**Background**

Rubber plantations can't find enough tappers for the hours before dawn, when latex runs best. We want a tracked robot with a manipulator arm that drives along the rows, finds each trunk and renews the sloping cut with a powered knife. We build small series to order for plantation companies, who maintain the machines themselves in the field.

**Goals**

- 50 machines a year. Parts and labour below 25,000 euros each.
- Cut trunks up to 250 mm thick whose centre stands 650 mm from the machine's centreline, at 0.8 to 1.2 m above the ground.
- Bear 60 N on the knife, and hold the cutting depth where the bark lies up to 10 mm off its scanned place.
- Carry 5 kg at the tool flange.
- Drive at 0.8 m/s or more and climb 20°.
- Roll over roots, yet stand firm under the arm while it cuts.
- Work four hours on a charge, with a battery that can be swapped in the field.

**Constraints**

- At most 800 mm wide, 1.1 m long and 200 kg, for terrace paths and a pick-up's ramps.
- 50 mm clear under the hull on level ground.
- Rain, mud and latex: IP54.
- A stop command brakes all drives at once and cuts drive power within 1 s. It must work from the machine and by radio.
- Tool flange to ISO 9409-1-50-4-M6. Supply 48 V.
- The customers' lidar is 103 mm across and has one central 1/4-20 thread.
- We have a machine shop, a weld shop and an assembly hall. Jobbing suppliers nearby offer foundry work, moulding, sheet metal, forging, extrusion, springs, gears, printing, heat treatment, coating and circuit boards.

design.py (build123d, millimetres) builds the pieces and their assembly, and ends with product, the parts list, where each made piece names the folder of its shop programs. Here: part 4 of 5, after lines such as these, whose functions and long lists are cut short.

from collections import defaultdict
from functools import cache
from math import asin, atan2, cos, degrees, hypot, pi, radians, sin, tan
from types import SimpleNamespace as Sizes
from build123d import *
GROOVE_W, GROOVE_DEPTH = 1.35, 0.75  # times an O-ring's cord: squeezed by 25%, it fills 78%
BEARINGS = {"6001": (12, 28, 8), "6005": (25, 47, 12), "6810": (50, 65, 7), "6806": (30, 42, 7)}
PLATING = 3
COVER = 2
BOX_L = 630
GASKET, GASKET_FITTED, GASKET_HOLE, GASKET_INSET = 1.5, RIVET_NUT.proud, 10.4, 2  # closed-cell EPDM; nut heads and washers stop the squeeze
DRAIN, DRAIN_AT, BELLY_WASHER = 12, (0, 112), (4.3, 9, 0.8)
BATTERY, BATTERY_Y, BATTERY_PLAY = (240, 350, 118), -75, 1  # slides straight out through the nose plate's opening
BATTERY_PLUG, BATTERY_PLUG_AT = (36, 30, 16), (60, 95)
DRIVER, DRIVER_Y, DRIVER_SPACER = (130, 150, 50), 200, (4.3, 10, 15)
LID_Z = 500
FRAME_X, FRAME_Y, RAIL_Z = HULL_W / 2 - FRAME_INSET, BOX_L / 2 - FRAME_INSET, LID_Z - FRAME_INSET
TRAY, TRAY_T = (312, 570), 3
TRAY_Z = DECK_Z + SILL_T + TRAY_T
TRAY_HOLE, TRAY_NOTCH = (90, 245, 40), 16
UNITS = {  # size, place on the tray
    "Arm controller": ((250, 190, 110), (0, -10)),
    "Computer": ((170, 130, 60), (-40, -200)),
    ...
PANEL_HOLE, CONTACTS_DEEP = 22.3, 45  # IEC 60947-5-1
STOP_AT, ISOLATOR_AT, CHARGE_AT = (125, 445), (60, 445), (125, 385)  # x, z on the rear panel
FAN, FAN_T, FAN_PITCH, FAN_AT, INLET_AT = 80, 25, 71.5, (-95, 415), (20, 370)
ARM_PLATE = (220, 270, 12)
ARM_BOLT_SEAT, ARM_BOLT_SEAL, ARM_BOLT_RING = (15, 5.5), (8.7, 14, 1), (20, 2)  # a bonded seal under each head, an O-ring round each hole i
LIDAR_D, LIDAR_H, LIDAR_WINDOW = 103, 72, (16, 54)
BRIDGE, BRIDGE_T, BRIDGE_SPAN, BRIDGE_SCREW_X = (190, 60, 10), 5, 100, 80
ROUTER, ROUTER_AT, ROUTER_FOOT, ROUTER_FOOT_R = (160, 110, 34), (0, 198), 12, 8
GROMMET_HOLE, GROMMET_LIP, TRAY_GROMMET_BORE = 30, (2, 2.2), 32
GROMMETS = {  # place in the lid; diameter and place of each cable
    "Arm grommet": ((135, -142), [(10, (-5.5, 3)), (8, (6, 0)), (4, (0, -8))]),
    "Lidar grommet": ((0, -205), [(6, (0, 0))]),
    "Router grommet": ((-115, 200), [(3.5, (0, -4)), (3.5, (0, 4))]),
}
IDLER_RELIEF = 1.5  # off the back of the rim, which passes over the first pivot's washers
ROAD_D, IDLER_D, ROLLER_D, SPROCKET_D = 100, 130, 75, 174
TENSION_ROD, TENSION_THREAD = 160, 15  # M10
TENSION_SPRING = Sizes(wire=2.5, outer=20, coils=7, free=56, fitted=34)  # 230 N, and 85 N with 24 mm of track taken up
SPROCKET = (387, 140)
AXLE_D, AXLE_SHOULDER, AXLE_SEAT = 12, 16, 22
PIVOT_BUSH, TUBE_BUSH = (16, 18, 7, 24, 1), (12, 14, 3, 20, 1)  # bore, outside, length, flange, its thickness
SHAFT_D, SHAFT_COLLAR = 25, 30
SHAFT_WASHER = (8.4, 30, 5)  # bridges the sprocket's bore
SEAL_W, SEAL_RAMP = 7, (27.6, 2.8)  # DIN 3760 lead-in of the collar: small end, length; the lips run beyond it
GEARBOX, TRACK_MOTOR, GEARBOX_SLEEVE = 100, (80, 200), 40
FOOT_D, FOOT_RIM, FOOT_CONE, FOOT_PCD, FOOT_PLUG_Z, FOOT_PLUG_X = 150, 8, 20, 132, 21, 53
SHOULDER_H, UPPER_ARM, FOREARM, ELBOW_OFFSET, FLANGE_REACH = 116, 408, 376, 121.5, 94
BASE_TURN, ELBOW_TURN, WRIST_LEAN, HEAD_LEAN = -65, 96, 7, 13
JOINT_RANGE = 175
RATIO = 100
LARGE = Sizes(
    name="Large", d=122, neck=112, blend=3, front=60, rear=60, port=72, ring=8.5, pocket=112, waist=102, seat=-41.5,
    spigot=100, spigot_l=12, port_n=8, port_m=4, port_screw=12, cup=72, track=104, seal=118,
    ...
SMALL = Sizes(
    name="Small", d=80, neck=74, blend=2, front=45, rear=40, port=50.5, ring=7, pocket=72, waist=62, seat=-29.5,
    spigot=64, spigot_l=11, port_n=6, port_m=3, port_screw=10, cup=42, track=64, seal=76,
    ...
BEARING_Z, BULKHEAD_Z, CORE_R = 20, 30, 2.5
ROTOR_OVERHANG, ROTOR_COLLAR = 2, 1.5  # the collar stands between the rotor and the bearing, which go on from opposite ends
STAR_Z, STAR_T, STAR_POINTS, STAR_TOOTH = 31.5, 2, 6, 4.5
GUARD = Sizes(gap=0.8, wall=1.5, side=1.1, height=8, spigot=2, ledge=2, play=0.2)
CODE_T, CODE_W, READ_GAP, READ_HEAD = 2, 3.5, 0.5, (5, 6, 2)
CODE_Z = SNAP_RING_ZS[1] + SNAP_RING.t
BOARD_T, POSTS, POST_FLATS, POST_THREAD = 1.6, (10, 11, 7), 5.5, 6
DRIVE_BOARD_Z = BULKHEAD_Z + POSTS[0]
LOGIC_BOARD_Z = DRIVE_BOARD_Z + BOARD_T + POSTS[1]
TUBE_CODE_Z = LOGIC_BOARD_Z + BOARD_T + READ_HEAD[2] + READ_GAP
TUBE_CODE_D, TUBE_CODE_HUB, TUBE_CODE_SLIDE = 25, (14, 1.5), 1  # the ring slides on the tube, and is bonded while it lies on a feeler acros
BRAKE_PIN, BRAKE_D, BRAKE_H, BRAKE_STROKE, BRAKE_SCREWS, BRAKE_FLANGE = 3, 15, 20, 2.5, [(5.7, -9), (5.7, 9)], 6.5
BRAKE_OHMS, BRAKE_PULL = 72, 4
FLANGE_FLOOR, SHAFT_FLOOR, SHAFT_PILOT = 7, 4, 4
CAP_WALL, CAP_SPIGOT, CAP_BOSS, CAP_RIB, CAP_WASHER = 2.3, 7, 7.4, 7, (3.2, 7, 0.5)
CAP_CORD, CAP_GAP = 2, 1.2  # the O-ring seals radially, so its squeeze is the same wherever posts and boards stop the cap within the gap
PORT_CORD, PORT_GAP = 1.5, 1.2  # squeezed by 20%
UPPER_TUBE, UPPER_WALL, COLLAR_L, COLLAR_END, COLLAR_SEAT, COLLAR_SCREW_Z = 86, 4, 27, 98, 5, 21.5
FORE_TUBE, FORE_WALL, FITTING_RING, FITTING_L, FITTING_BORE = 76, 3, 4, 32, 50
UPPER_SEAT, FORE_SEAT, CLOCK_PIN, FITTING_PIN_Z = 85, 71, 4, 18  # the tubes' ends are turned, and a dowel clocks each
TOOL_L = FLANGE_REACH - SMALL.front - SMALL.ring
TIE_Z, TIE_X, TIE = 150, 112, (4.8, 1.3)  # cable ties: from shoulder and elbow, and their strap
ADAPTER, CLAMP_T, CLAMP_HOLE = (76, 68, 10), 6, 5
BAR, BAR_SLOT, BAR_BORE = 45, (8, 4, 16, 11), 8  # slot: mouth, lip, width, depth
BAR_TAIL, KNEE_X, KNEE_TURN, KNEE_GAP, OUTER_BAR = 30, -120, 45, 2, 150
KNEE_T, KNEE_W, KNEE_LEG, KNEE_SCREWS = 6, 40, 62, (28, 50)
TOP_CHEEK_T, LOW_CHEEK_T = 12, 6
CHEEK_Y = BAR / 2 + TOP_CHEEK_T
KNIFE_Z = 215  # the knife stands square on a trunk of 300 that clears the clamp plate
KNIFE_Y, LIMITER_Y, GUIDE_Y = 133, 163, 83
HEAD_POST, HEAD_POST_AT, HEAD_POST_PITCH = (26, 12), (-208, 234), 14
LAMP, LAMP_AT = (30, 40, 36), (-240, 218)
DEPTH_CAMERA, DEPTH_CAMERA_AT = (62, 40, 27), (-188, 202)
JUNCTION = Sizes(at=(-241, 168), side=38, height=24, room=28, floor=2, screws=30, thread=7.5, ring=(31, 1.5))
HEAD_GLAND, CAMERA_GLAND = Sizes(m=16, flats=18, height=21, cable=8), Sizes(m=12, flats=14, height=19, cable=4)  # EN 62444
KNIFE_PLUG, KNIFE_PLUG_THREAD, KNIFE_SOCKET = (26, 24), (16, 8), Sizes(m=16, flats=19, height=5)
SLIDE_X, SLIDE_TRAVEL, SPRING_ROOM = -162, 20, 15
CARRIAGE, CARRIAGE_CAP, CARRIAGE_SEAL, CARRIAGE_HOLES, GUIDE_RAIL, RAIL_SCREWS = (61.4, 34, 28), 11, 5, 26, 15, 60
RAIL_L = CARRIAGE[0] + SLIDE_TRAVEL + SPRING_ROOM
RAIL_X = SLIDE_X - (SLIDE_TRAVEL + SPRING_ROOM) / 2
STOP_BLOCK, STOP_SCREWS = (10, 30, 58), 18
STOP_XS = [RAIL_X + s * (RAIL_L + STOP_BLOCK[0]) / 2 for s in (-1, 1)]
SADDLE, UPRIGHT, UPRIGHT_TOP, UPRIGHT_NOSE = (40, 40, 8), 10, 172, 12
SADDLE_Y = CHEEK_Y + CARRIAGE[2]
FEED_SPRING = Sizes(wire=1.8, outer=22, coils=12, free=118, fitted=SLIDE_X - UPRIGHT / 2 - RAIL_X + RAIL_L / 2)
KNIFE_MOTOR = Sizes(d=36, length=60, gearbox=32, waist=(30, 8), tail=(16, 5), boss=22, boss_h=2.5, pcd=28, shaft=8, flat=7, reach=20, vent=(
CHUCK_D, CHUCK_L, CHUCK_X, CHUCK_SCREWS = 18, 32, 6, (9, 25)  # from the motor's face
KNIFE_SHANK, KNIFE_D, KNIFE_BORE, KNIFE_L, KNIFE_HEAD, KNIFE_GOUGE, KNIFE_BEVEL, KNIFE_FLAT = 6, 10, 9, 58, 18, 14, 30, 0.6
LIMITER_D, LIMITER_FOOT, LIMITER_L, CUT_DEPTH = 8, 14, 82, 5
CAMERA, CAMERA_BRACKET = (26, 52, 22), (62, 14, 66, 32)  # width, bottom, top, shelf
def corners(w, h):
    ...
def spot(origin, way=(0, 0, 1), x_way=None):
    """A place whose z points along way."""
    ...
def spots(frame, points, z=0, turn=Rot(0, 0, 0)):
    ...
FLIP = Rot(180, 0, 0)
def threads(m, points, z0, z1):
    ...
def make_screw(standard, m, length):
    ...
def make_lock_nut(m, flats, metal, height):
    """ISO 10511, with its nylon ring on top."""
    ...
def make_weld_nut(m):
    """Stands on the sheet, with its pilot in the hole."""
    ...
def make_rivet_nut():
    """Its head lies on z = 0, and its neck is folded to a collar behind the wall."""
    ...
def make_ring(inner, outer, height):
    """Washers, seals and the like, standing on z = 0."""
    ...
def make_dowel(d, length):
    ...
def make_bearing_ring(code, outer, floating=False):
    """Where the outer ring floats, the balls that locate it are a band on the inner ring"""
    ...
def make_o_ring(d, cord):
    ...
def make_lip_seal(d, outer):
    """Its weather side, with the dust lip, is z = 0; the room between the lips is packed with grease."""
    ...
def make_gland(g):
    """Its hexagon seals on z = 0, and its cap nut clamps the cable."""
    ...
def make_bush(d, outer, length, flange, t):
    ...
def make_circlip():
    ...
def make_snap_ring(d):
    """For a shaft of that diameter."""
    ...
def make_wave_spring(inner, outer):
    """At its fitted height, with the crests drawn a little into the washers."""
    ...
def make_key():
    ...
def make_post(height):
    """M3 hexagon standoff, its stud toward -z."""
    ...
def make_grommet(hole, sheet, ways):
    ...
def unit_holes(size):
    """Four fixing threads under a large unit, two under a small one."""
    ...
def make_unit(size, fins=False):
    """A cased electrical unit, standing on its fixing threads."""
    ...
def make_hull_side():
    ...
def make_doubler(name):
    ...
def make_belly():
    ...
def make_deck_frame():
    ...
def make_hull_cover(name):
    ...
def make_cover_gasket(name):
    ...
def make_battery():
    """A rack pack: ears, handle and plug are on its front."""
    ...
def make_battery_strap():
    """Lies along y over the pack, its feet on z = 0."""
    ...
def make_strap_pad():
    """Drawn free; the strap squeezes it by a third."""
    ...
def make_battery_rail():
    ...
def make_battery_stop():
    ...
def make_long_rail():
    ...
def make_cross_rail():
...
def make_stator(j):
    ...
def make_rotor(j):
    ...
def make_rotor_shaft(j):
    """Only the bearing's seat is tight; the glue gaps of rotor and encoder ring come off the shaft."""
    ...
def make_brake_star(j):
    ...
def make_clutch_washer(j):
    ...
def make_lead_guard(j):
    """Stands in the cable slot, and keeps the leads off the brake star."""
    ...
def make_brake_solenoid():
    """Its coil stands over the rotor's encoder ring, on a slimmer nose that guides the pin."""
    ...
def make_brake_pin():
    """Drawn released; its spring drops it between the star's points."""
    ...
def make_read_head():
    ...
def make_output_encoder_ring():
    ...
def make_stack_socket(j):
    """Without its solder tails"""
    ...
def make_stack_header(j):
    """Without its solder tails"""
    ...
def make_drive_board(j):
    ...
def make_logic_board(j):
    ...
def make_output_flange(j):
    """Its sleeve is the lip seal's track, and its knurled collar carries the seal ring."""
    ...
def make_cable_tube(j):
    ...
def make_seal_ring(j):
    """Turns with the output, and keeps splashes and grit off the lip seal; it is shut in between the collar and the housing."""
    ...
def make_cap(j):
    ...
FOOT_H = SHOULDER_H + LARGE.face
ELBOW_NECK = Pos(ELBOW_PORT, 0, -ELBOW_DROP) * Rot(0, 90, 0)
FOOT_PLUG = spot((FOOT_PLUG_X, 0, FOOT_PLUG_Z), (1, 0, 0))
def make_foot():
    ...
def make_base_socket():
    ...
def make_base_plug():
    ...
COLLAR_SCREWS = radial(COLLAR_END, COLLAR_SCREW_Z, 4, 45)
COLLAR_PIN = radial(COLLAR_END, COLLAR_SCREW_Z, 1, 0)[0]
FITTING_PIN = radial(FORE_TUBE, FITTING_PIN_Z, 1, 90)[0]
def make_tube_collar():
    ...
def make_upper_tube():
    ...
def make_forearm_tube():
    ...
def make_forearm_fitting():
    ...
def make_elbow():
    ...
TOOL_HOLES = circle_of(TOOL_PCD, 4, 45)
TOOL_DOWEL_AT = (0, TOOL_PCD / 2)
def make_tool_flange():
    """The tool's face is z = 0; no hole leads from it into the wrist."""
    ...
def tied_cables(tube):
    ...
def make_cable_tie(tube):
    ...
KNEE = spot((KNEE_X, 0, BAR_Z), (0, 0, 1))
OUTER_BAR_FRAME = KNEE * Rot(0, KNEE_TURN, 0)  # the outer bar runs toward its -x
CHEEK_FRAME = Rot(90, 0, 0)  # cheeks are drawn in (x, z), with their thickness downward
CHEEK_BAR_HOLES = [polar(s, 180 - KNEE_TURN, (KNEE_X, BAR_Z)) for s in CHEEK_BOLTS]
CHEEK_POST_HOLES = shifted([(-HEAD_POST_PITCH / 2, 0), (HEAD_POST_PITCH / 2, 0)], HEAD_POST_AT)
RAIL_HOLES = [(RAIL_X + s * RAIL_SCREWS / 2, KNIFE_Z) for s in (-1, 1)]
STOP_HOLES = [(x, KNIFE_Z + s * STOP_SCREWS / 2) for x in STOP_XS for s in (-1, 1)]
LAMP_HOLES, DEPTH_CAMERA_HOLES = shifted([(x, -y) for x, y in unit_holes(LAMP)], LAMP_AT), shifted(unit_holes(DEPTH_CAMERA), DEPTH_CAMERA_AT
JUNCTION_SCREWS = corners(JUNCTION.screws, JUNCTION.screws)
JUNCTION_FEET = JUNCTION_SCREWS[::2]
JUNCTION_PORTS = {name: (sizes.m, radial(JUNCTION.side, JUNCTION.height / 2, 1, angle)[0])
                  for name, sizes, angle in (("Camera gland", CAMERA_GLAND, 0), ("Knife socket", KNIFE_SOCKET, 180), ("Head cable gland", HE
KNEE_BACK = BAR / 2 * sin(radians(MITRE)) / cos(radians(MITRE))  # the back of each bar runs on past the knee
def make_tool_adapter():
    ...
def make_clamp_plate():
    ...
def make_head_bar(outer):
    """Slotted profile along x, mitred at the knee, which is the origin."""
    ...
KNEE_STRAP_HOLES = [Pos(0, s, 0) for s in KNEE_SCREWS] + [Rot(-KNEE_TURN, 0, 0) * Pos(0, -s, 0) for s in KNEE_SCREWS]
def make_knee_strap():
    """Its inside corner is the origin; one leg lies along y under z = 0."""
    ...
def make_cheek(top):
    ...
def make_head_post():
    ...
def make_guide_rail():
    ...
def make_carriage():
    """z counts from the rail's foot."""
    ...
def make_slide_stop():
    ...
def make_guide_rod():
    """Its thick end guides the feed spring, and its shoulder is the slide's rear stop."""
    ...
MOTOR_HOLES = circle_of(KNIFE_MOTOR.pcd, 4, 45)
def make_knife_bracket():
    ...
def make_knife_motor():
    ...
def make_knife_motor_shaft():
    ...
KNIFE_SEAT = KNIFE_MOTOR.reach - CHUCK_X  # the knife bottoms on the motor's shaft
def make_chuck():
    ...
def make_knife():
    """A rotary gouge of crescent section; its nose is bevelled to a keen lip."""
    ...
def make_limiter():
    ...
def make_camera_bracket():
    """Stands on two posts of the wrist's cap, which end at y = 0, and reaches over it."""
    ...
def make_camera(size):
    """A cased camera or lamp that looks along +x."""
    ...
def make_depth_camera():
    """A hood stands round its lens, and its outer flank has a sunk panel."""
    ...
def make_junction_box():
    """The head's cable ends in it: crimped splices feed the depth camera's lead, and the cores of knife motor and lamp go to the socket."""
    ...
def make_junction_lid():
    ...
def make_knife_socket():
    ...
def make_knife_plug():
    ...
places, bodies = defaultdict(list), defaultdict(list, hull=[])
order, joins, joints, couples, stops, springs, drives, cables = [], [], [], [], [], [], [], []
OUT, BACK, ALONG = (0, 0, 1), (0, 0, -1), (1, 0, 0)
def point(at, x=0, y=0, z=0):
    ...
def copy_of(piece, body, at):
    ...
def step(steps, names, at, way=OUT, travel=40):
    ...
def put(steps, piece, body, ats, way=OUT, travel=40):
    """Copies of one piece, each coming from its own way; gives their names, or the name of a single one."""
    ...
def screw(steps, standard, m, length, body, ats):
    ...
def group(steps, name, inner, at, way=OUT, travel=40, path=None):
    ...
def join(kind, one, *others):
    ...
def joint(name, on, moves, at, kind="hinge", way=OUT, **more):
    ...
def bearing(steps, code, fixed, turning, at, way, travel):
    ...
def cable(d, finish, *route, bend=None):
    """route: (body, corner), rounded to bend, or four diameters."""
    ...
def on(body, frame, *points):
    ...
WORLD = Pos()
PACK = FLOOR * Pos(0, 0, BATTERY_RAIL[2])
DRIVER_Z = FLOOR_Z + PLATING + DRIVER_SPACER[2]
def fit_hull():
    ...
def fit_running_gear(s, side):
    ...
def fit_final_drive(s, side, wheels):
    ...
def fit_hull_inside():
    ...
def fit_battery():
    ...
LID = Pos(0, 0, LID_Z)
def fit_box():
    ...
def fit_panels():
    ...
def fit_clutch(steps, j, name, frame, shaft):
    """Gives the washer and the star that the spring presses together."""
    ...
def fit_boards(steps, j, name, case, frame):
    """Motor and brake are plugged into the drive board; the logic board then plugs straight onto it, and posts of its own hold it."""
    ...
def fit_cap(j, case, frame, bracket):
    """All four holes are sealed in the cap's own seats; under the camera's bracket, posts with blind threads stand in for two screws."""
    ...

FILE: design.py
def fit_joint(j, name, case, out, frame, out_frame, way):
    """One joint, built aside: case and out are the bodies of its housing and of its output. Its brake pin is drawn released."""
    steps, rotor_body, size, gear = [], name + " rotor", j.name + " ", []
    housing = put(steps, size + "joint housing", case, frame)
    rings = bearing(steps, j.bearing, case, rotor_body, frame * Pos(0, 0, BEARING_Z), BACK, 90)
    stator = put(steps, size + "stator", case, frame * Pos(0, 0, j.motor.z), BACK, 85)
    seat = Pos(0, 0, j.seat) * FLIP
    shaft = put(gear, size + "rotor shaft", rotor_body, frame)
    rotor = put(gear, size + "rotor", rotor_body, frame * Pos(0, 0, j.motor.z - ROTOR_OVERHANG), BACK, 30)
    reducer = step(gear, [copy_of(size + "reducer housing", case, frame * seat), copy_of(size + "reducer output", out, out_frame * seat), copy_of(size + "reducer input", rotor_body, frame * seat)], frame, BACK, 10)
    screw(gear, "ISO4762", 3, 8, rotor_body, spots(frame, j.shaft_holes, j.input + SHAFT_FLOOR))
    group(steps, name + " gearing", gear, frame, BACK, 105)
    screw(steps, "ISO4762", j.gear.m, 16 if j is LARGE else 12, case, spots(frame, j.flange_holes, j.seat - j.gear.flange, FLIP))
    join("press", housing, put(steps, size + "lip seal", case, frame * Pos(0, 0, -j.front), BACK, 12))
    clutch = fit_clutch(steps, j, name, frame, shaft)
    code = put(steps, size + "rotor encoder ring", rotor_body, frame * Pos(0, 0, CODE_Z), OUT, 40)
    brake = step(steps, [copy_of("Brake solenoid", case, frame * j.brake), copy_of("Brake pin", name + " brake pin", frame * j.brake)], frame, OUT, 40)
    screw(steps, "ISO4762", 3, 12, case, spots(frame, j.brake_holes, BULKHEAD_Z + BRAKE_FLANGE))
    guard = put(steps, size + "lead guard", case, frame, OUT, 40)
    fit_boards(steps, j, name, case, frame)
    own = []
    flange = put(own, size + "output flange", out, out_frame)
    tube = put(own, size + "cable tube", out, out_frame * Pos(0, 0, j.tube_from), OUT, 10)
    seal = put(own, size + "seal ring", out, out_frame, OUT, 135)
    group(steps, name + " output", own, frame, BACK, 135)
    screw(steps, "ISO4762", j.gear.m, 12 if j is LARGE else 10, out, spots(out_frame, j.output_holes, j.output - FLANGE_FLOOR, FLIP))
    join("glue", tube, flange, put(steps, "Output encoder ring", out, out_frame * Pos(0, 0, TUBE_CODE_Z), OUT, 15))  # the ring with a weak retaining compound
    join("press", shaft, rings[1])
    join("press", flange, seal)
    join("glue", housing, stator, guard)
    join("glue", shaft, rotor, code)
    group(order, name, steps, frame, way, 30)
    drives.append({"joint": name, "by": [stator, rotor], "rated": j.rated, "peak": j.peak, "speed": j.speed, "brake": True})
    drives.append({"joint": name + " brake", "by": brake, "rated": BRAKE_PULL, "peak": BRAKE_PULL, "speed": 100})
    return clutch, reducer


def fill_port(j, body, frame, way, fit):
    """An O-ring on the port's floor, then whichever of spigot and port is missing, then the screws, which stay outside the seal."""
    put(order, j.name + " port O-ring", body, frame * Pos(0, 0, PORT_GAP / 2 - j.spigot_l), way, 15)
    fit()
    screw(order, "ISO10642", j.port_m, j.port_screw, body, [frame * at * Pos(0, 0, -SUNK) for at in port_screws(j)])


FOOT = LID * Pos(0, 0, ARM_PLATE[2])
J1 = FOOT * Pos(0, 0, SHOULDER_H) * Rot(0, 0, BASE_TURN)
J2 = J1 * port_frame(LARGE) * Pos(0, 0, -LARGE.face) * Rot(0, 0, 180)
J3 = J2 * Pos(UPPER_ARM, 0, 0) * Rot(0, 0, 180)
FORE = J2 * Pos(UPPER_ARM, 0, 0) * Rot(0, 0, ELBOW_TURN)
J4 = FORE * Pos(FOREARM, 0, -ELBOW_OFFSET) * Rot(0, 180, 0)
WRIST_STEP = SMALL.port - SMALL.face
J5 = FORE * Pos(FOREARM, 0, WRIST_STEP - ELBOW_OFFSET) * Rot(0, 0, WRIST_LEAN - ELBOW_TURN) * spot((0, 0, 0), (-1, 0, 0), (0, 0, -1))
J6 = J5 * Pos(0, 0, -WRIST_STEP) * spot((0, 0, 0), (1, 0, 0), (0, 0, 1))
TOOL = J6 * Pos(0, 0, -FLANGE_REACH) * FLIP * Rot(0, 0, 90 + HEAD_LEAN - WRIST_LEAN)
UPPER_TIE, FORE_TIE = J2 * spot((TIE_Z, 0, 0), ALONG, (0, 1, 0)), FORE * spot((TIE_X, 0, -ELBOW_OFFSET), ALONG, (0, 1, 0))
AXES = [  # name, size, body of the housing, body of the output, frame of each, way in, angle as drawn
    ("base", LARGE, "shoulder", "hull", J1, FOOT * Pos(0, 0, SHOULDER_H), OUT, BASE_TURN + 90),
    ("shoulder", LARGE, "upper arm", "shoulder", J2, J2, OUT, 0),
    ("elbow", LARGE, "upper arm", "forearm", J3, FORE, (-1, 0, 0), ELBOW_TURN),
    ("wrist 1", SMALL, "forearm", "wrist 1", J4, J5 * port_frame(SMALL) * Pos(0, 0, -SMALL.face), (-1, 0, 0), ELBOW_TURN - WRIST_LEAN),
    ("wrist 2", SMALL, "wrist 1", "wrist 2", J5, J6 * port_frame(SMALL) * Pos(0, 0, -SMALL.face), (-1, 0, 0), 0),
    ("wrist 3", SMALL, "wrist 2", "head", J6, TOOL * FLIP * Pos(0, 0, FLANGE_REACH), (-1, 0, 0), WRIST_LEAN - HEAD_LEAN),
]


def fit_axis(k):
    name, j, case, out, frame, out_frame, way, angle = AXES[k]
    clutch, reducer = fit_joint(j, name, case, out, frame, out_frame, way)
    carried = k < 2  # the first two housings ride on their own outputs
    joint(name, *((out, case) if carried else (case, out)), frame, range=[-JOINT_RANGE - angle, JOINT_RANGE - angle])
    joint(name + " rotor", case, name + " rotor", frame)
    joint(name + " clutch", name + " rotor", name + " clutch", frame * Pos(0, 0, STAR_Z), holds_by=clutch)
    joint(name + " brake", case, name + " brake pin", frame * j.brake, "slide", BACK, range=[0, BRAKE_STROKE])
    couples.append({"follows": name + " rotor", "drive": name, "ratio": RATIO if carried else -RATIO, "between": [reducer[2], reducer[1]], "unit": True})


def fit_arm():
    put(order, "Foot", "hull", FOOT, OUT, 10)
    screw(order, "ISO4762", 8, 16, "hull", spots(FOOT, FOOT_BOLTS, FOOT_RIM - 1))
    put(order, "Base socket", "hull", FOOT * FOOT_PLUG, OUT, 30)
    fill_port(LARGE, "hull", FOOT * Pos(0, 0, FOOT_H), OUT, lambda: fit_axis(0))
    put(order, "Base plug", "hull", FOOT * FOOT_PLUG * Pos(0, 0, 26), OUT, 20)
    fill_port(LARGE, "shoulder", J1 * port_frame(LARGE), OUT, lambda: fit_axis(1))
    fit_cap(LARGE, "shoulder", J1, bracket=False)  # the bus is drawn in link by link; its crimped contacts click into keyed plugs before a cap goes on
    steps, ends = [], [frame * port_frame(LARGE) for frame in (J2, J3)]
    tube = put(steps, "Upper arm tube", "upper arm", ends[0] * Pos(0, 0, COLLAR_SEAT))
    join("glue", tube, *put(steps, "Tube collar", "upper arm", ends, BACK, 25))
    join("press", tube, *put(steps, "Dowel 4x10", "upper arm", [end * COLLAR_PIN * Pos(0, 0, -10) for end in ends], OUT, 14))
    screw(steps, "ISO4026", 5, 6, "upper arm", [end * at * Pos(0, 0, 6 - (COLLAR_END - UPPER_SEAT) / 2) for end in ends for at in COLLAR_SCREWS])
    fill_port(LARGE, "upper arm", ends[0], OUT, lambda: group(order, "upper arm tube", steps, ends[0], OUT, 20))
    fill_port(LARGE, "upper arm", ends[1], BACK, lambda: fit_axis(2))
    elbow = FORE * Pos(0, 0, LARGE.face)
    fill_port(LARGE, "forearm", elbow, BACK, lambda: put(order, "Elbow", "forearm", elbow, BACK, 20))
    steps, ends = [], [elbow * ELBOW_NECK, J4 * port_frame(SMALL)]
    tube = put(steps, "Forearm tube", "forearm", ends[0] * Pos(0, 0, FITTING_RING))
    join("glue", tube, *put(steps, "Forearm fitting", "forearm", ends, BACK, 30))
    join("press", tube, *put(steps, "Dowel 4x6", "forearm", [end * FITTING_PIN * Pos(0, 0, -6) for end in ends], OUT, 10))
    fill_port(SMALL, "forearm", ends[0], OUT, lambda: group(order, "forearm tube", steps, ends[0], OUT, 20))
    for k in (3, 4, 5):
        fill_port(SMALL, AXES[k][2], AXES[k][4] * port_frame(SMALL), BACK, lambda: fit_axis(k))
    fill_port(SMALL, "head", TOOL * Pos(0, 0, -TOOL_L) * FLIP, BACK, lambda: put(order, "Tool flange", "head", TOOL, OUT, 20))
    for _, j, case, _, frame, *_ in AXES[1:]:
        fit_cap(j, case, frame, bracket=frame is J6)
    for piece, body, at in (("Upper arm tie", "upper arm", UPPER_TIE), ("Forearm tie", "forearm", FORE_TIE)):
        order.append({"put": [tie := copy_of(piece, body, at)], "in_place": "tied"})
        join("tie", tie, piece.replace("tie", "tube-1"))


def standing(x, y, z):
    """In the head, with z along the head's y."""
    return TOOL * Pos(x, y, z) * Rot(-90, 0, 0)


def along_knife(x, y):
    return TOOL * spot((x, y, KNIFE_Z), (1, 0, 0), (0, 1, 0))


KNIFE_AXIS = along_knife(SLIDE_X - UPRIGHT / 2, KNIFE_Y)
KNIFE_TIP = KNIFE_MOTOR.reach + KNIFE_L
JUNCTION_FRAME = TOOL * Pos(0, -BAR / 2, 0) * CHEEK_FRAME * Pos(*JUNCTION.at, LOW_CHEEK_T)


def fit_knife_slide(steps):
    top, under = TOOL * Pos(0, CHEEK_Y, 0) * CHEEK_FRAME, TOP_CHEEK_T
    put(steps, "Top cheek", "head", top)
    carriage = standing(SLIDE_X, CHEEK_Y, KNIFE_Z)
    _, block = step(steps, [copy_of("Guide rail", "head", standing(RAIL_X, CHEEK_Y, KNIFE_Z)), copy_of("Carriage", "slide", carriage)], carriage, OUT, 10)
    screw(steps, "ISO4762", 5, 20, "head", spots(top, RAIL_HOLES, under))
    bracket = put(steps, "Knife bracket", "slide", saddle := standing(SLIDE_X, SADDLE_Y, KNIFE_Z), OUT, 10)
    screw(steps, "ISO4762", 4, 12, "slide", spots(saddle, corners(CARRIAGE_HOLES, CARRIAGE_HOLES), SADDLE[2]))
    rod = along_knife(RAIL_X, GUIDE_Y)
    guide = put(steps, "Guide rod", "head", rod, BACK, 50)
    spring = put(steps, "Feed spring", "head", rod * Pos(0, 0, -RAIL_L / 2), BACK, 65)
    ends = [put(steps, "Slide stop", "head", standing(x, CHEEK_Y, KNIFE_Z), (s, 0, 0), 10) for s, x in zip((-1, 1), STOP_XS)]
    screw(steps, "ISO4762", 4, 20, "head", spots(top, STOP_HOLES, under))
    screw(steps, "ISO7380", 5, 20, "head", [rod * turn * Pos(0, 0, RAIL_L / 2 + STOP_BLOCK[0]) for turn in (Pos(), FLIP)])
    motor = step(steps, [copy_of("Knife motor", "slide", KNIFE_AXIS), copy_of("Knife motor shaft", "knife", KNIFE_AXIS)], KNIFE_AXIS, BACK, 25)
    screw(steps, "ISO4762", 3, 16, "slide", spots(KNIFE_AXIS, MOTOR_HOLES, UPRIGHT))
    chuck = KNIFE_AXIS * Pos(0, 0, CHUCK_X)
    put(steps, "Chuck", "knife", chuck, OUT, 20)
    put(steps, "Knife", "knife", chuck * Pos(0, 0, KNIFE_SEAT), OUT, 22)
    flats = (KNIFE_MOTOR.flat - KNIFE_MOTOR.shaft / 2, KNIFE_SHANK / 2 - KNIFE_FLAT)
    screw(steps, "ISO4026", 4, 6, "knife", [chuck * spot((r + 6, 0, z), (1, 0, 0)) for r, z in zip(flats, CHUCK_SCREWS)])
    put(steps, "Limiter", "slide", along_knife(SLIDE_X - UPRIGHT / 2 + KNIFE_TIP - CUT_DEPTH - LIMITER_L, LIMITER_Y), OUT, 25)
    screw(steps, "ISO4026", 4, 6, "slide", standing(SLIDE_X, LIMITER_Y + LIMITER_D / 2 - 0.02 + 6, KNIFE_Z))
    joint("feed", "head", "slide", KNIFE_AXIS, "slide", BACK, range=[0, SLIDE_TRAVEL])
    joint("knife", "slide", "knife", KNIFE_AXIS)
    stops.extend([{"joint": "feed", "at": 0, "between": [block, ends[1]]}, {"joint": "feed", "at": SLIDE_TRAVEL, "between": [bracket, guide]}])
    springs.append({"copy": spring, "from": ["head", point(rod, z=-RAIL_L / 2)], "to": ["slide", point(rod, z=FEED_SPRING.fitted - RAIL_L / 2)]})
    drives.append({"joint": "knife", "by": motor, "rated": 0.2, "peak": 0.5, "speed": 6600})


def fit_junction(steps):
    """Wired on the bench, with the glands drawn tight before it goes onto the cheek."""
    own, at = [], JUNCTION_FRAME
    put(own, "Junction box", "head", at)
    for name, (_, port) in JUNCTION_PORTS.items():
        put(own, name, "head", at * port, OUT, 10)
    mouth = at * Pos(0, 0, JUNCTION.height)
    put(own, "Junction O-ring", "head", mouth * Pos(0, 0, -GROOVE_DEPTH * JUNCTION.ring[1] / 2), OUT, 5)
    put(own, "Junction lid", "head", mouth, OUT, 5)
    screw(own, "ISO7380", 3, 8, "head", spots(mouth, JUNCTION_SCREWS, COVER))
    group(steps, "junction", own, at, OUT, 30)
    screw(steps, "ISO7380", 4, 12, "head", spots(at, JUNCTION_FEET, -LOW_CHEEK_T, FLIP))
    put(steps, "Knife plug", "head", at * JUNCTION_PORTS["Knife socket"][1] * Pos(0, 0, KNIFE_SOCKET.height), OUT, 12)


def fit_head():
    join("press", "Tool flange-1", put(order, "Dowel 6x16", "head", TOOL * Pos(*TOOL_DOWEL_AT, -7), OUT, 20))
    put(order, "Tool adapter", "head", TOOL, OUT, 10)
    steps, low_steps, top_steps = [], [], []
    put(steps, "Inner bar", "head", TOOL * KNEE)
    put(steps, "Outer bar", "head", TOOL * OUTER_BAR_FRAME, (-1, 0, 0), 10)
    strap = TOOL * Pos(KNEE_X - KNEE_BACK, 0, ADAPTER[2]) * Rot(0, 0, -90)
    put(steps, "Knee strap", "head", strap, BACK, 10)
    screw(steps, "ISO7380", 6, 25, "head", [strap * at * Pos(0, 0, -KNEE_T) * FLIP for at in KNEE_STRAP_HOLES])
    low = TOOL * Pos(0, -BAR / 2, 0) * CHEEK_FRAME
    put(low_steps, "Low cheek", "head", low)
    put(low_steps, "Lamp", "head", standing(LAMP_AT[0], -BAR / 2, LAMP_AT[1]), OUT, 10)
    screw(low_steps, "ISO7380", 4, 12, "head", spots(low, LAMP_HOLES, LOW_CHEEK_T))
    put(low_steps, "Depth camera", "head", low * Pos(*DEPTH_CAMERA_AT, LOW_CHEEK_T), OUT, 10)
    screw(low_steps, "ISO7380", 4, 12, "head", spots(low, DEPTH_CAMERA_HOLES, 0, FLIP))
    fit_junction(low_steps)
    group(steps, "low cheek", low_steps, low, OUT, 50)
    put(steps, "Head post", "head", standing(HEAD_POST_AT[0], 0, HEAD_POST_AT[1]), OUT, 10)
    fit_knife_slide(top_steps)
    group(steps, "knife slide", top_steps, low, BACK, 20)
    screw(steps, "ISO4762", 6, 60, "head", spots(low, CHEEK_BAR_HOLES, LOW_CHEEK_T))
    screw(steps, "ISO4762", 5, 60, "head", spots(low, CHEEK_POST_HOLES, LOW_CHEEK_T))
    group(order, "head", steps, TOOL, OUT, 20)
    put(order, "Clamp plate", "head", clamp := TOOL * Pos(0, 0, ADAPTER[2] + BAR), OUT, 10)
    screw(order, "ISO10642", 6, 70, "head", spots(clamp, TOOL_HOLES, CLAMP_T))


def fit_all():
    fit_hull()
    sides = {1: "left", -1: "right"}
    wheels = {s: fit_running_gear(s, side) for s, side in sides.items()}
    for s, side in sides.items():
        fit_final_drive(s, side, wheels[s])
    fit_hull_inside()
    fit_box()
    fit_battery()
    fit_panels()
    fit_arm()
    fit_head()
    lay_cables()


def copies(name, piece):
    return [at * piece for at in places[name]]


# Cables

BLACK, RED, GREY, YELLOW = "black rubber", "red plastic", "#4b5158 plastic", "yellow plastic"
BUS = [(2.2, RED, -1), (2.5, GREY, 0), (2.2, BLACK, 1)]  # 48 V, CAN pair, 0 V: diameter, finish, lane
LANE = 2.5


def from_tube(k, lane):
    """From a plug on a joint's logic board down its hollow tube."""
    _, j, case, _, frame, *_ = AXES[k]
    plug, y, over = j.bus_plug, lane * LANE, TUBE_CODE_Z + CODE_T + 3.5
    return on(case, frame, (plug.tube_x + plug.back, lane * plug.pitch, LOGIC_BOARD_Z + BOARD_T + plug.entry), (-TUBE_CODE_D / 2 - 1.5, y, over), (LANE, y, over), (LANE, y, BULKHEAD_Z))


def from_port(k, lane):
    """From the other plug down the cable slot and out through the joint's port."""
    _, j, case, _, frame, *_ = AXES[k]
    plug, x, y = j.bus_plug, j.waist / 2 + 1.7, lane * LANE
    z = LOGIC_BOARD_Z + BOARD_T + plug.entry
    return on(case, frame, (plug.port_x + plug.back, lane * plug.pitch, z), (x, y, z), (x, y, 0), (j.port + 2, y, 0))


def lay_arm_cables():
    for d, finish, lane in BUS:
        y = lane * LANE
        runs = [
            from_tube(0, lane) + on("hull", FOOT, (0, y, FOOT_H), (0, y, FOOT_PLUG_Z), (FOOT_PLUG_X, y, FOOT_PLUG_Z)),
            from_tube(1, -lane) + from_port(0, lane)[::-1],
            from_port(1, lane) + from_port(2, -lane)[::-1],
            from_tube(2, lane) + on("forearm", FORE, (0, -y, LARGE.face), (0, -y, -ELBOW_OFFSET)) + from_port(3, -lane)[::-1],
            from_tube(3, lane) + from_port(4, lane)[::-1],
            from_tube(4, lane) + from_port(5, lane)[::-1]]
        for run in runs:
            cable(d, finish, *run, bend=3.1 * d)
    for _, j, case, _, frame, *_ in AXES:
        d, plug = j.phase_lead, j.motor_plug
        x, z = j.guard_x + GUARD.wall + d / 2 + 0.3, DRIVE_BOARD_Z + BOARD_T + plug.entry
        for lane in (-1, 0, 1):  # motor
            route = (j.slot[0] + d / 2 + 0.3, lane * d, BEARING_Z - 1.5), (x, lane * LANE, BULKHEAD_Z - 5), (x, lane * LANE, z), (plug.x + plug.back, lane * plug.pitch, z)
            cable(d, BLACK, *on(case, frame, *route), bend=3.05 * d)
        z = BULKHEAD_Z + BRAKE_H - 1.5
        cable(1.2, RED, *on(case, frame, (-j.pin_r, BRAKE_D / 2, z), (1 - j.pin_r, 11, z), (*j.brake_lead, DRIVE_BOARD_Z + BOARD_T)))


def through_lid(grommet, k, *zs):
    at, ways = GROMMETS[grommet]
    return [(at[0] + ways[k][1][0], at[1] + ways[k][1][1], z) for z in zs]


def along_arm(k):
    """An outer cable's way from the lid to the wrist. Grommet and ties grip it, so each span has its own slack: a loose bight on the lid
    for base and shoulder, and a bow over the elbow's axis, which needs the same length at any angle."""
    aside, upper, fore = 7 * k, tied_cables(UPPER_TUBE)[k][1], tied_cables(FORE_TUBE)[k][1]
    bight = [(150, -95, 80), (150 + aside, 75 + aside, 60), (98, 75 + aside, 60), (98, -110, 40), (98, -215 - aside, 30)]
    return (on("hull", WORLD, *through_lid("Arm grommet", k + 1, LID_Z + 80)) + on("hull", LID, *bight)
            + on("shoulder", J2, (-66, 36 + aside, 96)) + on("upper arm", J2, (52, 40 + aside, 94), (88, 58 + aside, 28)) + on("upper arm", UPPER_TIE, (*upper, -24), (*upper, 30))
            + on("upper arm", J2, (265, 34 + aside, -58 - aside), (350, -28 - aside, -150 - aside)) + on("forearm", FORE, (-12 - aside, -12 - aside, -182 - aside)) + on("forearm", FORE, (42, 58 + aside, -150 - aside))
            + on("forearm", FORE_TIE, (*fore, -22), (*fore, 120)) + on("forearm", FORE, (FOREARM - 10, 60, -ELBOW_OFFSET - aside), (FOREARM + 52 + aside, 25 - aside, -85)))


def lay_outer_cables():
    (x, y), front = UNITS["Arm controller"][1], UNITS["Arm controller"][0][1] / 2
    base = on("hull", FOOT, (130, 0, FOOT_PLUG_Z), (205, 0, FOOT_PLUG_Z), (285, -10, 6), (255, -85, 0), (160, -95, 26))
    cable(10, GREY, *base, *on("hull", WORLD, *through_lid("Arm grommet", 0, LID_Z + 50, 385), (x + 100, y - front, 385)), bend=32)
    (x, z), y = JUNCTION.at, -BAR / 2 - LOW_CHEEK_T - JUNCTION.height / 2
    plug_end, lead_x = x - JUNCTION.side / 2 - KNIFE_SOCKET.height - KNIFE_PLUG[1], DEPTH_CAMERA_AT[0] + 10
    loop = on("head", TOOL, (-60, -112, -50), (-62, -215, 15), (-150, -255, 62), (-184, -145, 75), (x - 2, -100, 92), (x, y, 98), (x, y, z - 10))
    head, computer = terminal("Head controller", 0, -14), terminal("Computer", 60, 15)
    cable(8, BLACK, *on("hull", WORLD, head, (*head[:2], 400), *through_lid("Arm grommet", 1, 420)), *along_arm(0), *loop, bend=40)
    coil = on("wrist 2", J6, (45, 60, 50), (10, 62, 82), (-45, 60, 82), (-45, -10, 84), (35, -10, 88), (35, 70, 92), (-40, 70, 90), (-80, 58, 60), (-77, 40, 55), (-77, 26, 55))  # a spare turn for two wrists
    cable(4, BLACK, *on("hull", WORLD, computer, (*computer[:2], 440), *through_lid("Arm grommet", 2, 465)), *along_arm(1), *coil, bend=25)
    cable(CAMERA_GLAND.cable, BLACK, *on("head", TOOL, (x + 10, y, z), (lead_x, y, z), (lead_x, y, DEPTH_CAMERA_AT[1] - DEPTH_CAMERA[1] / 2)), bend=13)
    tail = SLIDE_X - UPRIGHT / 2 - KNIFE_MOTOR.length
    cable(6, BLACK, *on("head", TOOL, (plug_end, y, z), (plug_end - 24, y, z + 4), (plug_end - 6, 40, KNIFE_Z - 10)), *on("slide", TOOL, (tail - 38, KNIFE_Y - 3, KNIFE_Z), (tail, KNIFE_Y, KNIFE_Z)), bend=20)
    cable(3, BLACK, *on("head", TOOL, (plug_end, y - 2, z + 6), (plug_end - 15, y - 2, z + 12), (plug_end + 4, -4, LAMP_AT[1]), (LAMP_AT[0] - LAMP[0] / 2, -4, LAMP_AT[1])), bend=10)


def terminal(unit, x=0, y=0):
    """On top of a unit on the tray."""
    size, at = UNITS[unit]
    return at[0] + x, at[1] + y, TRAY_Z + size[2]


def arch(d, finish, a, b, z):
    cable(d, finish, *on("hull", WORLD, a, (*a[:2], z), (*b[:2], z), b), bend=3.2 * d)

def lay_box_cables():
    def wire(d, finish, *route):
        cable(d, finish, *on("hull", WORLD, *route), bend=3.2 * d)

    def panel(at, x=0, z=0):
        return [(x - at[0], BOX_L / 2 - COVER - y, at[1] + z) for y in (CONTACTS_DEEP, CONTACTS_DEEP + 25)]

    def through_tray(x, y, *zs):
        return [(TRAY_HOLE[0] + x, TRAY_HOLE[1] + y, z) for z in zs]

    def to_top(p, z):
        return (*p[:2], z), p

    def from_pack(x):
        """From the plug up over the pack; the bow lets the plug come off."""
        x, y, z = point(PACK, BATTERY_PLUG_AT[0] + x, -BATTERY[1] / 2 - BATTERY_PLUG[1], BATTERY_PLUG_AT[1])
        return (x, y, z), (x, y - 45, z), (x, y - 45, 240), (x, 150, 240)

    driver = DRIVER_Z + DRIVER[2]
    wire(6, RED, *from_pack(2), *through_tray(-7, 6, 240, 385), *to_top(terminal("Fuse box", 14, 24), 385))
    wire(6, RED, *panel(ISOLATOR_AT, 8), *to_top(terminal("Fuse box", -12, -10), 425))
    wire(6, RED, *panel(ISOLATOR_AT, -8), (-68, 215, 445), *to_top(terminal("Contactor", -14, 16), 445))
    wire(6, RED, *to_top(terminal("Contactor", 14, 16), 402)[::-1], *through_tray(-7, -4, 402, 205), *to_top((30, 225, driver), 205))
    arch(4, RED, terminal("Contactor", -14, -16), terminal("Fuse box", 0, -26), 385)
    arch(4, RED, terminal("Fuse box", 0, -10), terminal("Arm controller", 30, 65), 440)
    arch(4, RED, terminal("Contactor", -20, 4), terminal("Fuse box", -18, -18), 378)
    wire(6, BLACK, *from_pack(-10), *to_top((-30, 190, driver), 240))
    wire(5, BLACK, *from_pack(11), *through_tray(2, -10, 252, 372), *to_top(terminal("Fuse box", 16, 6), 372))
    arch(4, BLACK, terminal("Fuse box", 16, -26), terminal("Arm controller", 70, 65), 450)
    wire(5, BLACK, *panel(CHARGE_AT), *to_top(terminal("Fuse box", -12, 22), 385))
    arch(4, BLACK, terminal("Fuse box", -12, -26), terminal("Converter 24 V", 30, 20), 372)
    arch(4, BLACK, terminal("Fuse box", 10, -10), terminal("Converter 12 V", 30, -20), 362)
    arch(3, BLACK, terminal("Converter 24 V", 30, -22), terminal("Safety relay", 10, -30), 382)
    arch(3, BLACK, terminal("Safety relay", -20, -10), terminal("Contactor", 0, 0), 392)
    arch(3, YELLOW, terminal("Safety relay", -28, -28), terminal("Contactor", 14, -16), 380)  # mirror contact
    arch(4, YELLOW, terminal("Safety relay", -2, -32), terminal("Arm controller", 88, 70), 432)  # instant stop lines
    arch(4, YELLOW, terminal("Safety relay", 14, -18), terminal("Head controller", 5, 26), 458)
    arch(3, YELLOW, terminal("Safety relay", -8, -12), terminal("Computer", 40, 50), 462)
    wire(4, YELLOW, *to_top(terminal("Safety relay", 4, 30), 372)[::-1], *through_tray(1, 11, 372, 185), *to_top((45, 262, driver), 185))
    arch(4, BLACK, terminal("Fuse box", 8, -18), terminal("Head controller", -25, 26), 476)  # both poles; its only supply, from behind the contactor
    arch(4, GREY, terminal("Computer", 72, 0), terminal("Head controller", -25, -12), 382)
    wire(4, GREY, *panel(STOP_AT), (-125, 200, 462), *to_top(terminal("Safety relay", 20, 20), 462))
    wire(3, BLACK, (-FAN_AT[0] - 35, BOX_L / 2 - COVER - FAN_T, FAN_AT[1] + 25), (60, 200, 432), *to_top(terminal("Converter 24 V", 0, 20), 432))
    arch(4, BLACK, terminal("Converter 12 V", -30, -20), terminal("Computer", -70, 45), 430)
    arch(4, GREY, terminal("Computer", 20, 45), terminal("Arm controller", -20, -70), 432)
    arch(3, GREY, terminal("Computer", 70, -30), terminal("Gyroscope"), 385)
    wire(4, GREY, *to_top(terminal("Computer", 60, 45), 470)[::-1], (115, 100, 470), *through_tray(8, 4, 470, 195), *to_top((10, 255, driver), 195))
    wire(6, BLACK, *through_lid("Lidar grommet", 0, terminal("Computer")[2], LID_Z + 24), (0, -FRAME_Y + LIDAR_D / 2, LID_Z + BRIDGE[2] + 9))
    top = LID_Z + GASKET_FITTED + ROUTER[2]
    loops = [("Computer", -45, 45, 455, [(-55, 200, top + 36), (10, 205, top + 26), (6, 205, top)]),
             ("Safety relay", -20, 25, 468, [(-28, 220, top + 2), (-22, 222, top + 46), (56, 222, top + 46), (52, 218, top + 14), (34, 215, top)])]
    for k, (unit, x, y, z, loop) in enumerate(loops):
        cable(3.5, BLACK, *on("hull", WORLD, *to_top(terminal(unit, x, y), z)[::-1], *through_lid("Router grommet", k, z, top + 10), *loop), bend=22)
    end = SPROCKET[0] - GEARBOX / 2 - TRACK_MOTOR[1]
    for s in (-1, 1):
        wire(7, BLACK, (s * 108, end, 160), (s * 108, end - 27, 165), (s * 55, end - 25, 170), (s * 52, 140, 165), (s * 52, 140, driver))
        wire(4, GREY, (s * 130, end, 115), (s * 130, end - 20, 110), (s * 74, end - 20, 100), (s * 74, 150, 100), (s * DRIVER[0] / 2, 165, 100))


def lay_cables():
    lay_arm_cables()
    lay_outer_cables()
    lay_box_cables()


STEEL, SHAFT_STEEL, STAINLESS = "mild steel S235", "steel C45", "stainless steel 304"
ALUMINIUM, SHEET_ALUMINIUM, CAST_ALUMINIUM, TUBE_ALUMINIUM = "aluminium 6061-T6", "aluminium 5052-H32", "aluminium A356", "aluminium 6063-T6"


def made(name, material, finish, **more):
    return {"folder": name.lower().replace(" ", "_"), "material": material, "finish": finish, **more}


def bought(what, material=None, finish=None, grams=None, **more):
    given = {"material": material, "finish": finish, "grams": grams}
    return {"bought": what, **{key: value for key, value in given.items() if value}, **more}


def unit_threads(size):
    return threads(4, unit_holes(size), 0, 10)


if __name__ == "__main__":
    fit_all()
    assembly = Compound(children=[
        *copies("Hull side", make_hull_side()),  # Hull side
        *copies("Belly", make_belly()),  # Belly
        *copies("Deck frame", make_deck_frame()),  # Deck frame
        *copies("Glacis plate", make_hull_cover("Glacis plate")),  # Glacis plate
        *copies("Nose plate", make_hull_cover("Nose plate")),  # Nose plate
        *copies("Rear hatch", make_hull_cover("Rear hatch")),  # Rear hatch
        *copies("Front doubler", make_doubler("Front doubler")),  # Front doubler
        *copies("Rear doubler", make_doubler("Rear doubler")),  # Rear doubler
        *copies("Battery rail", make_battery_rail()),  # Battery rail
        *copies("Battery stop", make_battery_stop()),  # Battery stop
        *copies("Battery strap", make_battery_strap()),  # Battery strap
        *copies("Long rail", make_long_rail()),  # Long rail
        *copies("Cross rail", make_cross_rail()),  # Cross rail
        *copies("Corner post", make_corner_post()),  # Corner post
        *copies("Sill", make_sill()),  # Sill
        *copies("Arm bearer", make_arm_bearer()),  # Arm bearer
        *copies("Front panel", make_front_panel()),  # Front panel
        *copies("Rear panel", make_rear_panel()),  # Rear panel
        *copies("Side panel", make_side_panel()),  # Side panel
        *copies("Lid", make_lid()),  # Lid
        *copies("Tray", make_tray()),  # Tray
        *copies("Lid gasket", make_lid_gasket()),  # Lid gasket
        *copies("Side gasket", make_side_gasket()),  # Side gasket
        *copies("End gasket", make_end_gasket()),  # End gasket
        *copies("Glacis plate gasket", make_cover_gasket("Glacis plate")),  # Glacis plate gasket
        *copies("Nose plate gasket", make_cover_gasket("Nose plate")),  # Nose plate gasket
        *copies("Rear hatch gasket", make_cover_gasket("Rear hatch")),  # Rear hatch gasket
        *copies("Router gasket", make_router_gasket()),  # Router gasket
        *copies("Arm plate", make_arm_plate()),  # Arm plate
        *copies("Lidar bridge", make_lidar_bridge()),  # Lidar bridge
        *copies("Outer track plate", make_track_plate(False)),  # Outer track plate
        *copies("Inner track plate", make_track_plate(True)),  # Inner track plate
        *copies("Swing arm plate", make_swing_arm_plate(False)),  # Swing arm plate
        *copies("Front arm plate", make_swing_arm_plate(True)),  # Front arm plate
        *copies("Road hub", make_road_hub()),  # Road hub
        *copies("Roller hub", make_roller_hub()),  # Roller hub
        *copies("Idler hub", make_idler_hub()),  # Idler hub
        *copies("Standoff", make_standoff()),  # Standoff
        *copies("Roller", make_roller()),  # Roller
        *copies("Bearing housing", make_bearing_housing()),  # Bearing housing
        *copies("Axle", make_axle()),  # Axle
        *copies("Seal sleeve", make_seal_sleeve()),  # Seal sleeve
        *copies("Wear washer", make_wear_washer()),  # Wear washer
        *copies("Pivot washer", make_pivot_washer()),  # Pivot washer
        *copies("Pivot pin", make_pivot_pin()),  # Pivot pin
        *copies("Arm stay", make_arm_stay()),  # Arm stay
        *copies("Frame stay", make_frame_stay()),  # Frame stay
        *copies("Tension stay", make_tension_stay()),  # Tension stay
        *copies("Tension nut", make_tension_nut()),  # Tension nut
        *copies("Tension spring", make_coil_spring(TENSION_SPRING)),  # Tension spring
        *copies("Spring peg", make_spring_peg()),  # Spring peg
        *copies("Left spring", make_torsion_spring(1)),  # Left spring
        *copies("Right spring", make_torsion_spring(-1)),  # Right spring
        *copies("Road wheel", make_spoked_wheel(ROAD_D)),  # Road wheel
        *copies("Idler wheel", make_spoked_wheel(IDLER_D, IDLER_RELIEF)),  # Idler wheel
        *copies("Sprocket rim", make_sprocket_rim()),  # Sprocket rim
        *copies("Sprocket disc", make_sprocket_disc()),  # Sprocket disc
        *copies("Sprocket hub", make_sprocket_hub()),  # Sprocket hub
        *copies("Drive shaft", make_drive_shaft()),  # Drive shaft
        *copies("Large joint housing", make_joint_housing(LARGE)),  # Large joint housing
        *copies("Large rotor shaft", make_rotor_shaft(LARGE)),  # Large rotor shaft
        *copies("Large brake star", make_brake_star(LARGE)),  # Large brake star
        *copies("Large clutch washer", make_clutch_washer(LARGE)),  # Large clutch washer
        *copies("Large lead guard", make_lead_guard(LARGE)),  # Large lead guard
        *copies("Large output flange", make_output_flange(LARGE)),  # Large output flange
        *copies("Large cable tube", make_cable_tube(LARGE)),  # Large cable tube
        *copies("Large seal ring", make_seal_ring(LARGE)),  # Large seal ring
        *copies("Large cap", make_cap(LARGE)),  # Large cap
        *copies("Large drive board", make_drive_board(LARGE)),  # Large drive board
        *copies("Large logic board", make_logic_board(LARGE)),  # Large logic board
        *copies("Small joint housing", make_joint_housing(SMALL)),  # Small joint housing
        *copies("Small rotor shaft", make_rotor_shaft(SMALL)),  # Small rotor shaft
        *copies("Small brake star", make_brake_star(SMALL)),  # Small brake star
        *copies("Small clutch washer", make_clutch_washer(SMALL)),  # Small clutch washer
        *copies("Small lead guard", make_lead_guard(SMALL)),  # Small lead guard
        *copies("Small output flange", make_output_flange(SMALL)),  # Small output flange
        *copies("Small cable tube", make_cable_tube(SMALL)),  # Small cable tube
        *copies("Small seal ring", make_seal_ring(SMALL)),  # Small seal ring
        *copies("Small cap", make_cap(SMALL)),  # Small cap
        *copies("Small drive board", make_drive_board(SMALL)),  # Small drive board
        *copies("Small logic board", make_logic_board(SMALL)),  # Small logic board
        *copies("Foot", make_foot()),  # Foot
        *copies("Tube collar", make_tube_collar()),  # Tube collar
        *copies("Upper arm tube", make_upper_tube()),  # Upper arm tube
        *copies("Elbow", make_elbow()),  # Elbow
        *copies("Forearm tube", make_forearm_tube()),  # Forearm tube
        *copies("Forearm fitting", make_forearm_fitting()),  # Forearm fitting
        *copies("Tool flange", make_tool_flange()),  # Tool flange
        *copies("Tool adapter", make_tool_adapter()),  # Tool adapter
        *copies("Clamp plate", make_clamp_plate()),  # Clamp plate
        *copies("Head post", make_head_post()),  # Head post
        *copies("Slide stop", make_slide_stop()),  # Slide stop
        *copies("Knife bracket", make_knife_bracket()),  # Knife bracket
        *copies("Inner bar", make_head_bar(False)),  # Inner bar
        *copies("Outer bar", make_head_bar(True)),  # Outer bar
        *copies("Knee strap", make_knee_strap()),  # Knee strap
        *copies("Top cheek", make_cheek(True)),  # Top cheek
        *copies("Low cheek", make_cheek(False)),  # Low cheek
        *copies("Camera bracket", make_camera_bracket()),  # Camera bracket
        *copies("Junction box", make_junction_box()),  # Junction box
        *copies("Junction lid", make_junction_lid()),  # Junction lid
        *copies("Limiter", make_limiter()),  # Limiter
        *copies("Guide rod", make_guide_rod()),  # Guide rod
        *copies("Chuck", make_chuck()),  # Chuck
        *copies("Knife", make_knife()),  # Knife
        *copies("Feed spring", make_coil_spring(FEED_SPRING)),  # Feed spring
        *copies("Track", make_track()),  # Track
        *copies("Track gearmotor", make_gearmotor_case()),  # Track gearmotor
        *copies("Track gearmotor output", make_gearmotor_output()),  # Track gearmotor output
        *copies("Battery", make_battery()),  # Battery
        *copies("Track driver", make_unit(DRIVER, True)),  # Track driver
        *copies("Arm controller", make_unit(UNITS["Arm controller"][0], True)),  # Arm controller
        *copies("Computer", make_unit(UNITS["Computer"][0], True)),  # Computer
        *copies("Head controller", make_unit(UNITS["Head controller"][0], True)),  # Head controller
        *copies("Gyroscope", make_unit(UNITS["Gyroscope"][0])),  # Gyroscope
        *copies("Converter 24 V", make_unit(UNITS["Converter 24 V"][0], True)),  # Converter 24 V
        *copies("Converter 12 V", make_unit(UNITS["Converter 12 V"][0], True)),  # Converter 12 V
        *copies("Contactor", make_unit(UNITS["Contactor"][0])),  # Contactor
        *copies("Safety relay", make_unit(UNITS["Safety relay"][0])),  # Safety relay
        *copies("Fuse box", make_unit(UNITS["Fuse box"][0])),  # Fuse box
        *copies("Router", make_router()),  # Router
        *copies("Fan", make_fan()),  # Fan
        *copies("Vent hood", make_vent_hood()),  # Vent hood
        *copies("Drain valve", make_grommet(DRAIN, PLATING, [])),  # Drain valve
        *copies("Driver spacer", make_ring(*DRIVER_SPACER)),  # Driver spacer
        *copies("Stop button", make_panel_device(40, 39)),  # Stop button
        *copies("Stop button contacts", make_contact_block()),  # Stop button contacts
        *copies("Isolator", make_panel_device(32, 26)),  # Isolator
        *copies("Isolator contacts", make_contact_block()),  # Isolator contacts
        *copies("Charging socket", make_panel_device(28, 16)),  # Charging socket
        *copies("Charging socket contacts", make_contact_block()),  # Charging socket contacts
        *copies("Lidar base", make_lidar_base()),  # Lidar base
        *copies("Lidar window", make_lidar_window()),  # Lidar window
        *copies("Lidar cap", make_lidar_cap()),  # Lidar cap
        *copies("Tripod screw", make_tripod_screw()),  # Tripod screw
        *copies("Arm grommet", make_grommet(GROMMET_HOLE, COVER, GROMMETS["Arm grommet"][1])),  # Arm grommet
        *copies("Lidar grommet", make_grommet(GROMMET_HOLE, COVER, GROMMETS["Lidar grommet"][1])),  # Lidar grommet
        *copies("Router grommet", make_grommet(GROMMET_HOLE, COVER, GROMMETS["Router grommet"][1])),  # Router grommet
        *copies("Tray grommet", make_grommet(TRAY_HOLE[2], TRAY_T, [(TRAY_GROMMET_BORE, (0, 0))])),  # Tray grommet
        *copies("Strap pad", make_strap_pad()),  # Strap pad
        *copies("Weld nut M5", make_weld_nut(5)),  # Weld nut M5
        *copies("Weld nut M6", make_weld_nut(6)),  # Weld nut M6
        *copies("Rivet nut M5", make_rivet_nut()),  # Rivet nut M5
        *copies("Bearing 6001 outer ring", make_bearing_ring("6001", True, floating=True)),  # Bearing 6001 outer ring
        *copies("Bearing 6001 inner ring", make_bearing_ring("6001", False, floating=True)),  # Bearing 6001 inner ring
        *copies("Bearing 6005 outer ring", make_bearing_ring("6005", True)),  # Bearing 6005 outer ring
        *copies("Bearing 6005 inner ring", make_bearing_ring("6005", False)),  # Bearing 6005 inner ring
        *copies("Bearing 6810 outer ring", make_bearing_ring("6810", True, floating=True)),  # Bearing 6810 outer ring
        *copies("Bearing 6810 inner ring", make_bearing_ring("6810", False, floating=True)),  # Bearing 6810 inner ring
        *copies("Bearing 6806 outer ring", make_bearing_ring("6806", True, floating=True)),  # Bearing 6806 outer ring
        *copies("Bearing 6806 inner ring", make_bearing_ring("6806", False, floating=True)),  # Bearing 6806 inner ring
        *copies("Pivot bush", make_bush(*PIVOT_BUSH)),  # Pivot bush
        *copies("Tube bush", make_bush(*TUBE_BUSH)),  # Tube bush
        *copies("Dowel 6x16", make_dowel(6, 16)),  # Dowel 6x16
        *copies("Dowel 4x10", make_dowel(4, 10)),  # Dowel 4x10
        *copies("Dowel 4x6", make_dowel(4, 6)),  # Dowel 4x6
        *copies("Shaft end washer", make_ring(*SHAFT_WASHER)),  # Shaft end washer
        *copies("Tension rod", make_threaded_rod(10, TENSION_ROD)),  # Tension rod
        *copies("Tension lock screw", make_screw("ISO4026", 4, 6)),  # Tension lock screw
        *copies("Lock nut M4", make_lock_nut(4, 7, 3.2, 5)),  # Lock nut M4
        *copies("Lock nut M5", make_lock_nut(5, 8, 4.7, 6.2)),  # Lock nut M5
        *copies("Lock nut M6", make_lock_nut(6, 10, 5.2, 7)),  # Lock nut M6
        *copies("Washer M5", make_ring(5.3, 10, GASKET_FITTED)),  # Washer M5
        *copies("Washer M10", make_ring(10.5, 20, 2)),  # Washer M10
        *copies("Sealing washer M4", make_ring(*BELLY_WASHER)),  # Sealing washer M4
        *copies("Sealing washer M3", make_ring(*CAP_WASHER)),  # Sealing washer M3
        *copies("Bonded seal M8", make_ring(*ARM_BOLT_SEAL)),  # Bonded seal M8
        *copies("Arm plate O-ring", make_o_ring(*ARM_BOLT_RING)),  # Arm plate O-ring
        *copies("Hub seal", make_lip_seal(AXLE_SHOULDER, BEARINGS["6001"][1])),  # Hub seal
        *copies("Shaft seal", make_ring(SHAFT_COLLAR, BEARINGS["6005"][1], SEAL_W)),  # Shaft seal
        *copies("Shaft circlip", make_circlip()),  # Shaft circlip
        *copies("Shaft key", make_key()),  # Shaft key
        *copies("Large reducer housing", make_reducer_housing(LARGE)),  # Large reducer housing
        *copies("Large reducer output", make_reducer_output(LARGE)),  # Large reducer output
        *copies("Large reducer input", make_reducer_input(LARGE)),  # Large reducer input
        *copies("Large stator", make_stator(LARGE)),  # Large stator
        *copies("Large rotor", make_rotor(LARGE)),  # Large rotor
        *copies("Large rotor encoder ring", make_ring(LARGE.shaft, LARGE.shaft + 2 * CODE_W, CODE_T)),  # Large rotor encoder ring
        *copies("Large snap ring", make_snap_ring(LARGE.shaft)),  # Large snap ring
        *copies("Large wave spring", make_wave_spring(LARGE.shaft + 1, LARGE.clutch - 0.5)),  # Large wave spring
        *copies("Large lip seal", make_lip_seal(LARGE.track, LARGE.seal)),  # Large lip seal
        *copies("Large port O-ring", make_o_ring(LARGE.port_ring, PORT_CORD)),  # Large port O-ring
        *copies("Large cap O-ring", make_o_ring(LARGE.cap_ring, CAP_CORD)),  # Large cap O-ring
        *copies("Small reducer housing", make_reducer_housing(SMALL)),  # Small reducer housing
        *copies("Small reducer output", make_reducer_output(SMALL)),  # Small reducer output
        *copies("Small reducer input", make_reducer_input(SMALL)),  # Small reducer input
        *copies("Small stator", make_stator(SMALL)),  # Small stator
        *copies("Small rotor", make_rotor(SMALL)),  # Small rotor
        *copies("Small rotor encoder ring", make_ring(SMALL.shaft, SMALL.shaft + 2 * CODE_W, CODE_T)),  # Small rotor encoder ring
        *copies("Small snap ring", make_snap_ring(SMALL.shaft)),  # Small snap ring
        *copies("Small wave spring", make_wave_spring(SMALL.shaft + 1, SMALL.clutch - 0.5)),  # Small wave spring
        *copies("Small lip seal", make_lip_seal(SMALL.track, SMALL.seal)),  # Small lip seal
        *copies("Small port O-ring", make_o_ring(SMALL.port_ring, PORT_CORD)),  # Small port O-ring
        *copies("Small cap O-ring", make_o_ring(SMALL.cap_ring, CAP_CORD)),  # Small cap O-ring
        *copies("Output encoder ring", make_output_encoder_ring()),  # Output encoder ring
        *copies("Rotor encoder head", make_read_head()),  # Rotor encoder head
        *copies("Output encoder head", make_read_head()),  # Output encoder head
        *copies("Large stacking socket", make_stack_socket(LARGE)),  # Large stacking socket
        *copies("Large stacking header", make_stack_header(LARGE)),  # Large stacking header
        *copies("Small stacking socket", make_stack_socket(SMALL)),  # Small stacking socket
        *copies("Small stacking header", make_stack_header(SMALL)),  # Small stacking header
        *copies("Brake solenoid", make_brake_solenoid()),  # Brake solenoid
        *copies("Brake pin", make_brake_pin()),  # Brake pin
        *copies("Board post 7", make_post(7)),  # Board post 7
        *copies("Board post 10", make_post(10)),  # Board post 10
        *copies("Board post 11", make_post(11)),  # Board post 11
        *copies("Base socket", make_base_socket()),  # Base socket
        *copies("Base plug", make_base_plug()),  # Base plug
        *copies("Upper arm tie", make_cable_tie(UPPER_TUBE)),  # Upper arm tie
        *copies("Forearm tie", make_cable_tie(FORE_TUBE)),  # Forearm tie
        *copies("Guide rail", make_guide_rail()),  # Guide rail
        *copies("Carriage", make_carriage()),  # Carriage
        *copies("Knife motor", make_knife_motor()),  # Knife motor
        *copies("Knife motor shaft", make_knife_motor_shaft()),  # Knife motor shaft
        *copies("Lamp", make_camera(LAMP)),  # Lamp
        *copies("Code camera", make_camera(CAMERA)),  # Code camera
        *copies("Depth camera", make_depth_camera()),  # Depth camera
        *copies("Junction O-ring", make_o_ring(*JUNCTION.ring)),  # Junction O-ring
        *copies("Head cable gland", make_gland(HEAD_GLAND)),  # Head cable gland
        *copies("Camera gland", make_gland(CAMERA_GLAND)),  # Camera gland
        *copies("Knife socket", make_knife_socket()),  # Knife socket
        *copies("Knife plug", make_knife_plug()),  # Knife plug
        *copies("Button screw M3x8", make_screw("ISO7380", 3, 8)),  # Button screw M3x8
        *copies("Button screw M4x10", make_screw("ISO7380", 4, 10)),  # Button screw M4x10
        *copies("Button screw M4x12", make_screw("ISO7380", 4, 12)),  # Button screw M4x12
        *copies("Button screw M4x25", make_screw("ISO7380", 4, 25)),  # Button screw M4x25
        *copies("Button screw M5x10", make_screw("ISO7380", 5, 10)),  # Button screw M5x10
        *copies("Button screw M5x12", make_screw("ISO7380", 5, 12)),  # Button screw M5x12
        *copies("Button screw M5x20", make_screw("ISO7380", 5, 20)),  # Button screw M5x20
        *copies("Button screw M5x45", make_screw("ISO7380", 5, 45)),  # Button screw M5x45
        *copies("Button screw M6x16", make_screw("ISO7380", 6, 16)),  # Button screw M6x16
        *copies("Button screw M6x25", make_screw("ISO7380", 6, 25)),  # Button screw M6x25
        *copies("Button screw M8x20", make_screw("ISO7380", 8, 20)),  # Button screw M8x20
        *copies("Button screw M8x25", make_screw("ISO7380", 8, 25)),  # Button screw M8x25
        *copies("Button screw M10x16", make_screw("ISO7380", 10, 16)),  # Button screw M10x16
        *copies("Cap screw M3x8", make_screw("ISO4762", 3, 8)),  # Cap screw M3x8
        *copies("Cap screw M3x10", make_screw("ISO4762", 3, 10)),  # Cap screw M3x10
        *copies("Cap screw M3x12", make_screw("ISO4762", 3, 12)),  # Cap screw M3x12
        *copies("Cap screw M3x16", make_screw("ISO4762", 3, 16)),  # Cap screw M3x16
        *copies("Cap screw M3x25", make_screw("ISO4762", 3, 25)),  # Cap screw M3x25
        *copies("Cap screw M4x12", make_screw("ISO4762", 4, 12)),  # Cap screw M4x12
        *copies("Cap screw M4x16", make_screw("ISO4762", 4, 16)),  # Cap screw M4x16
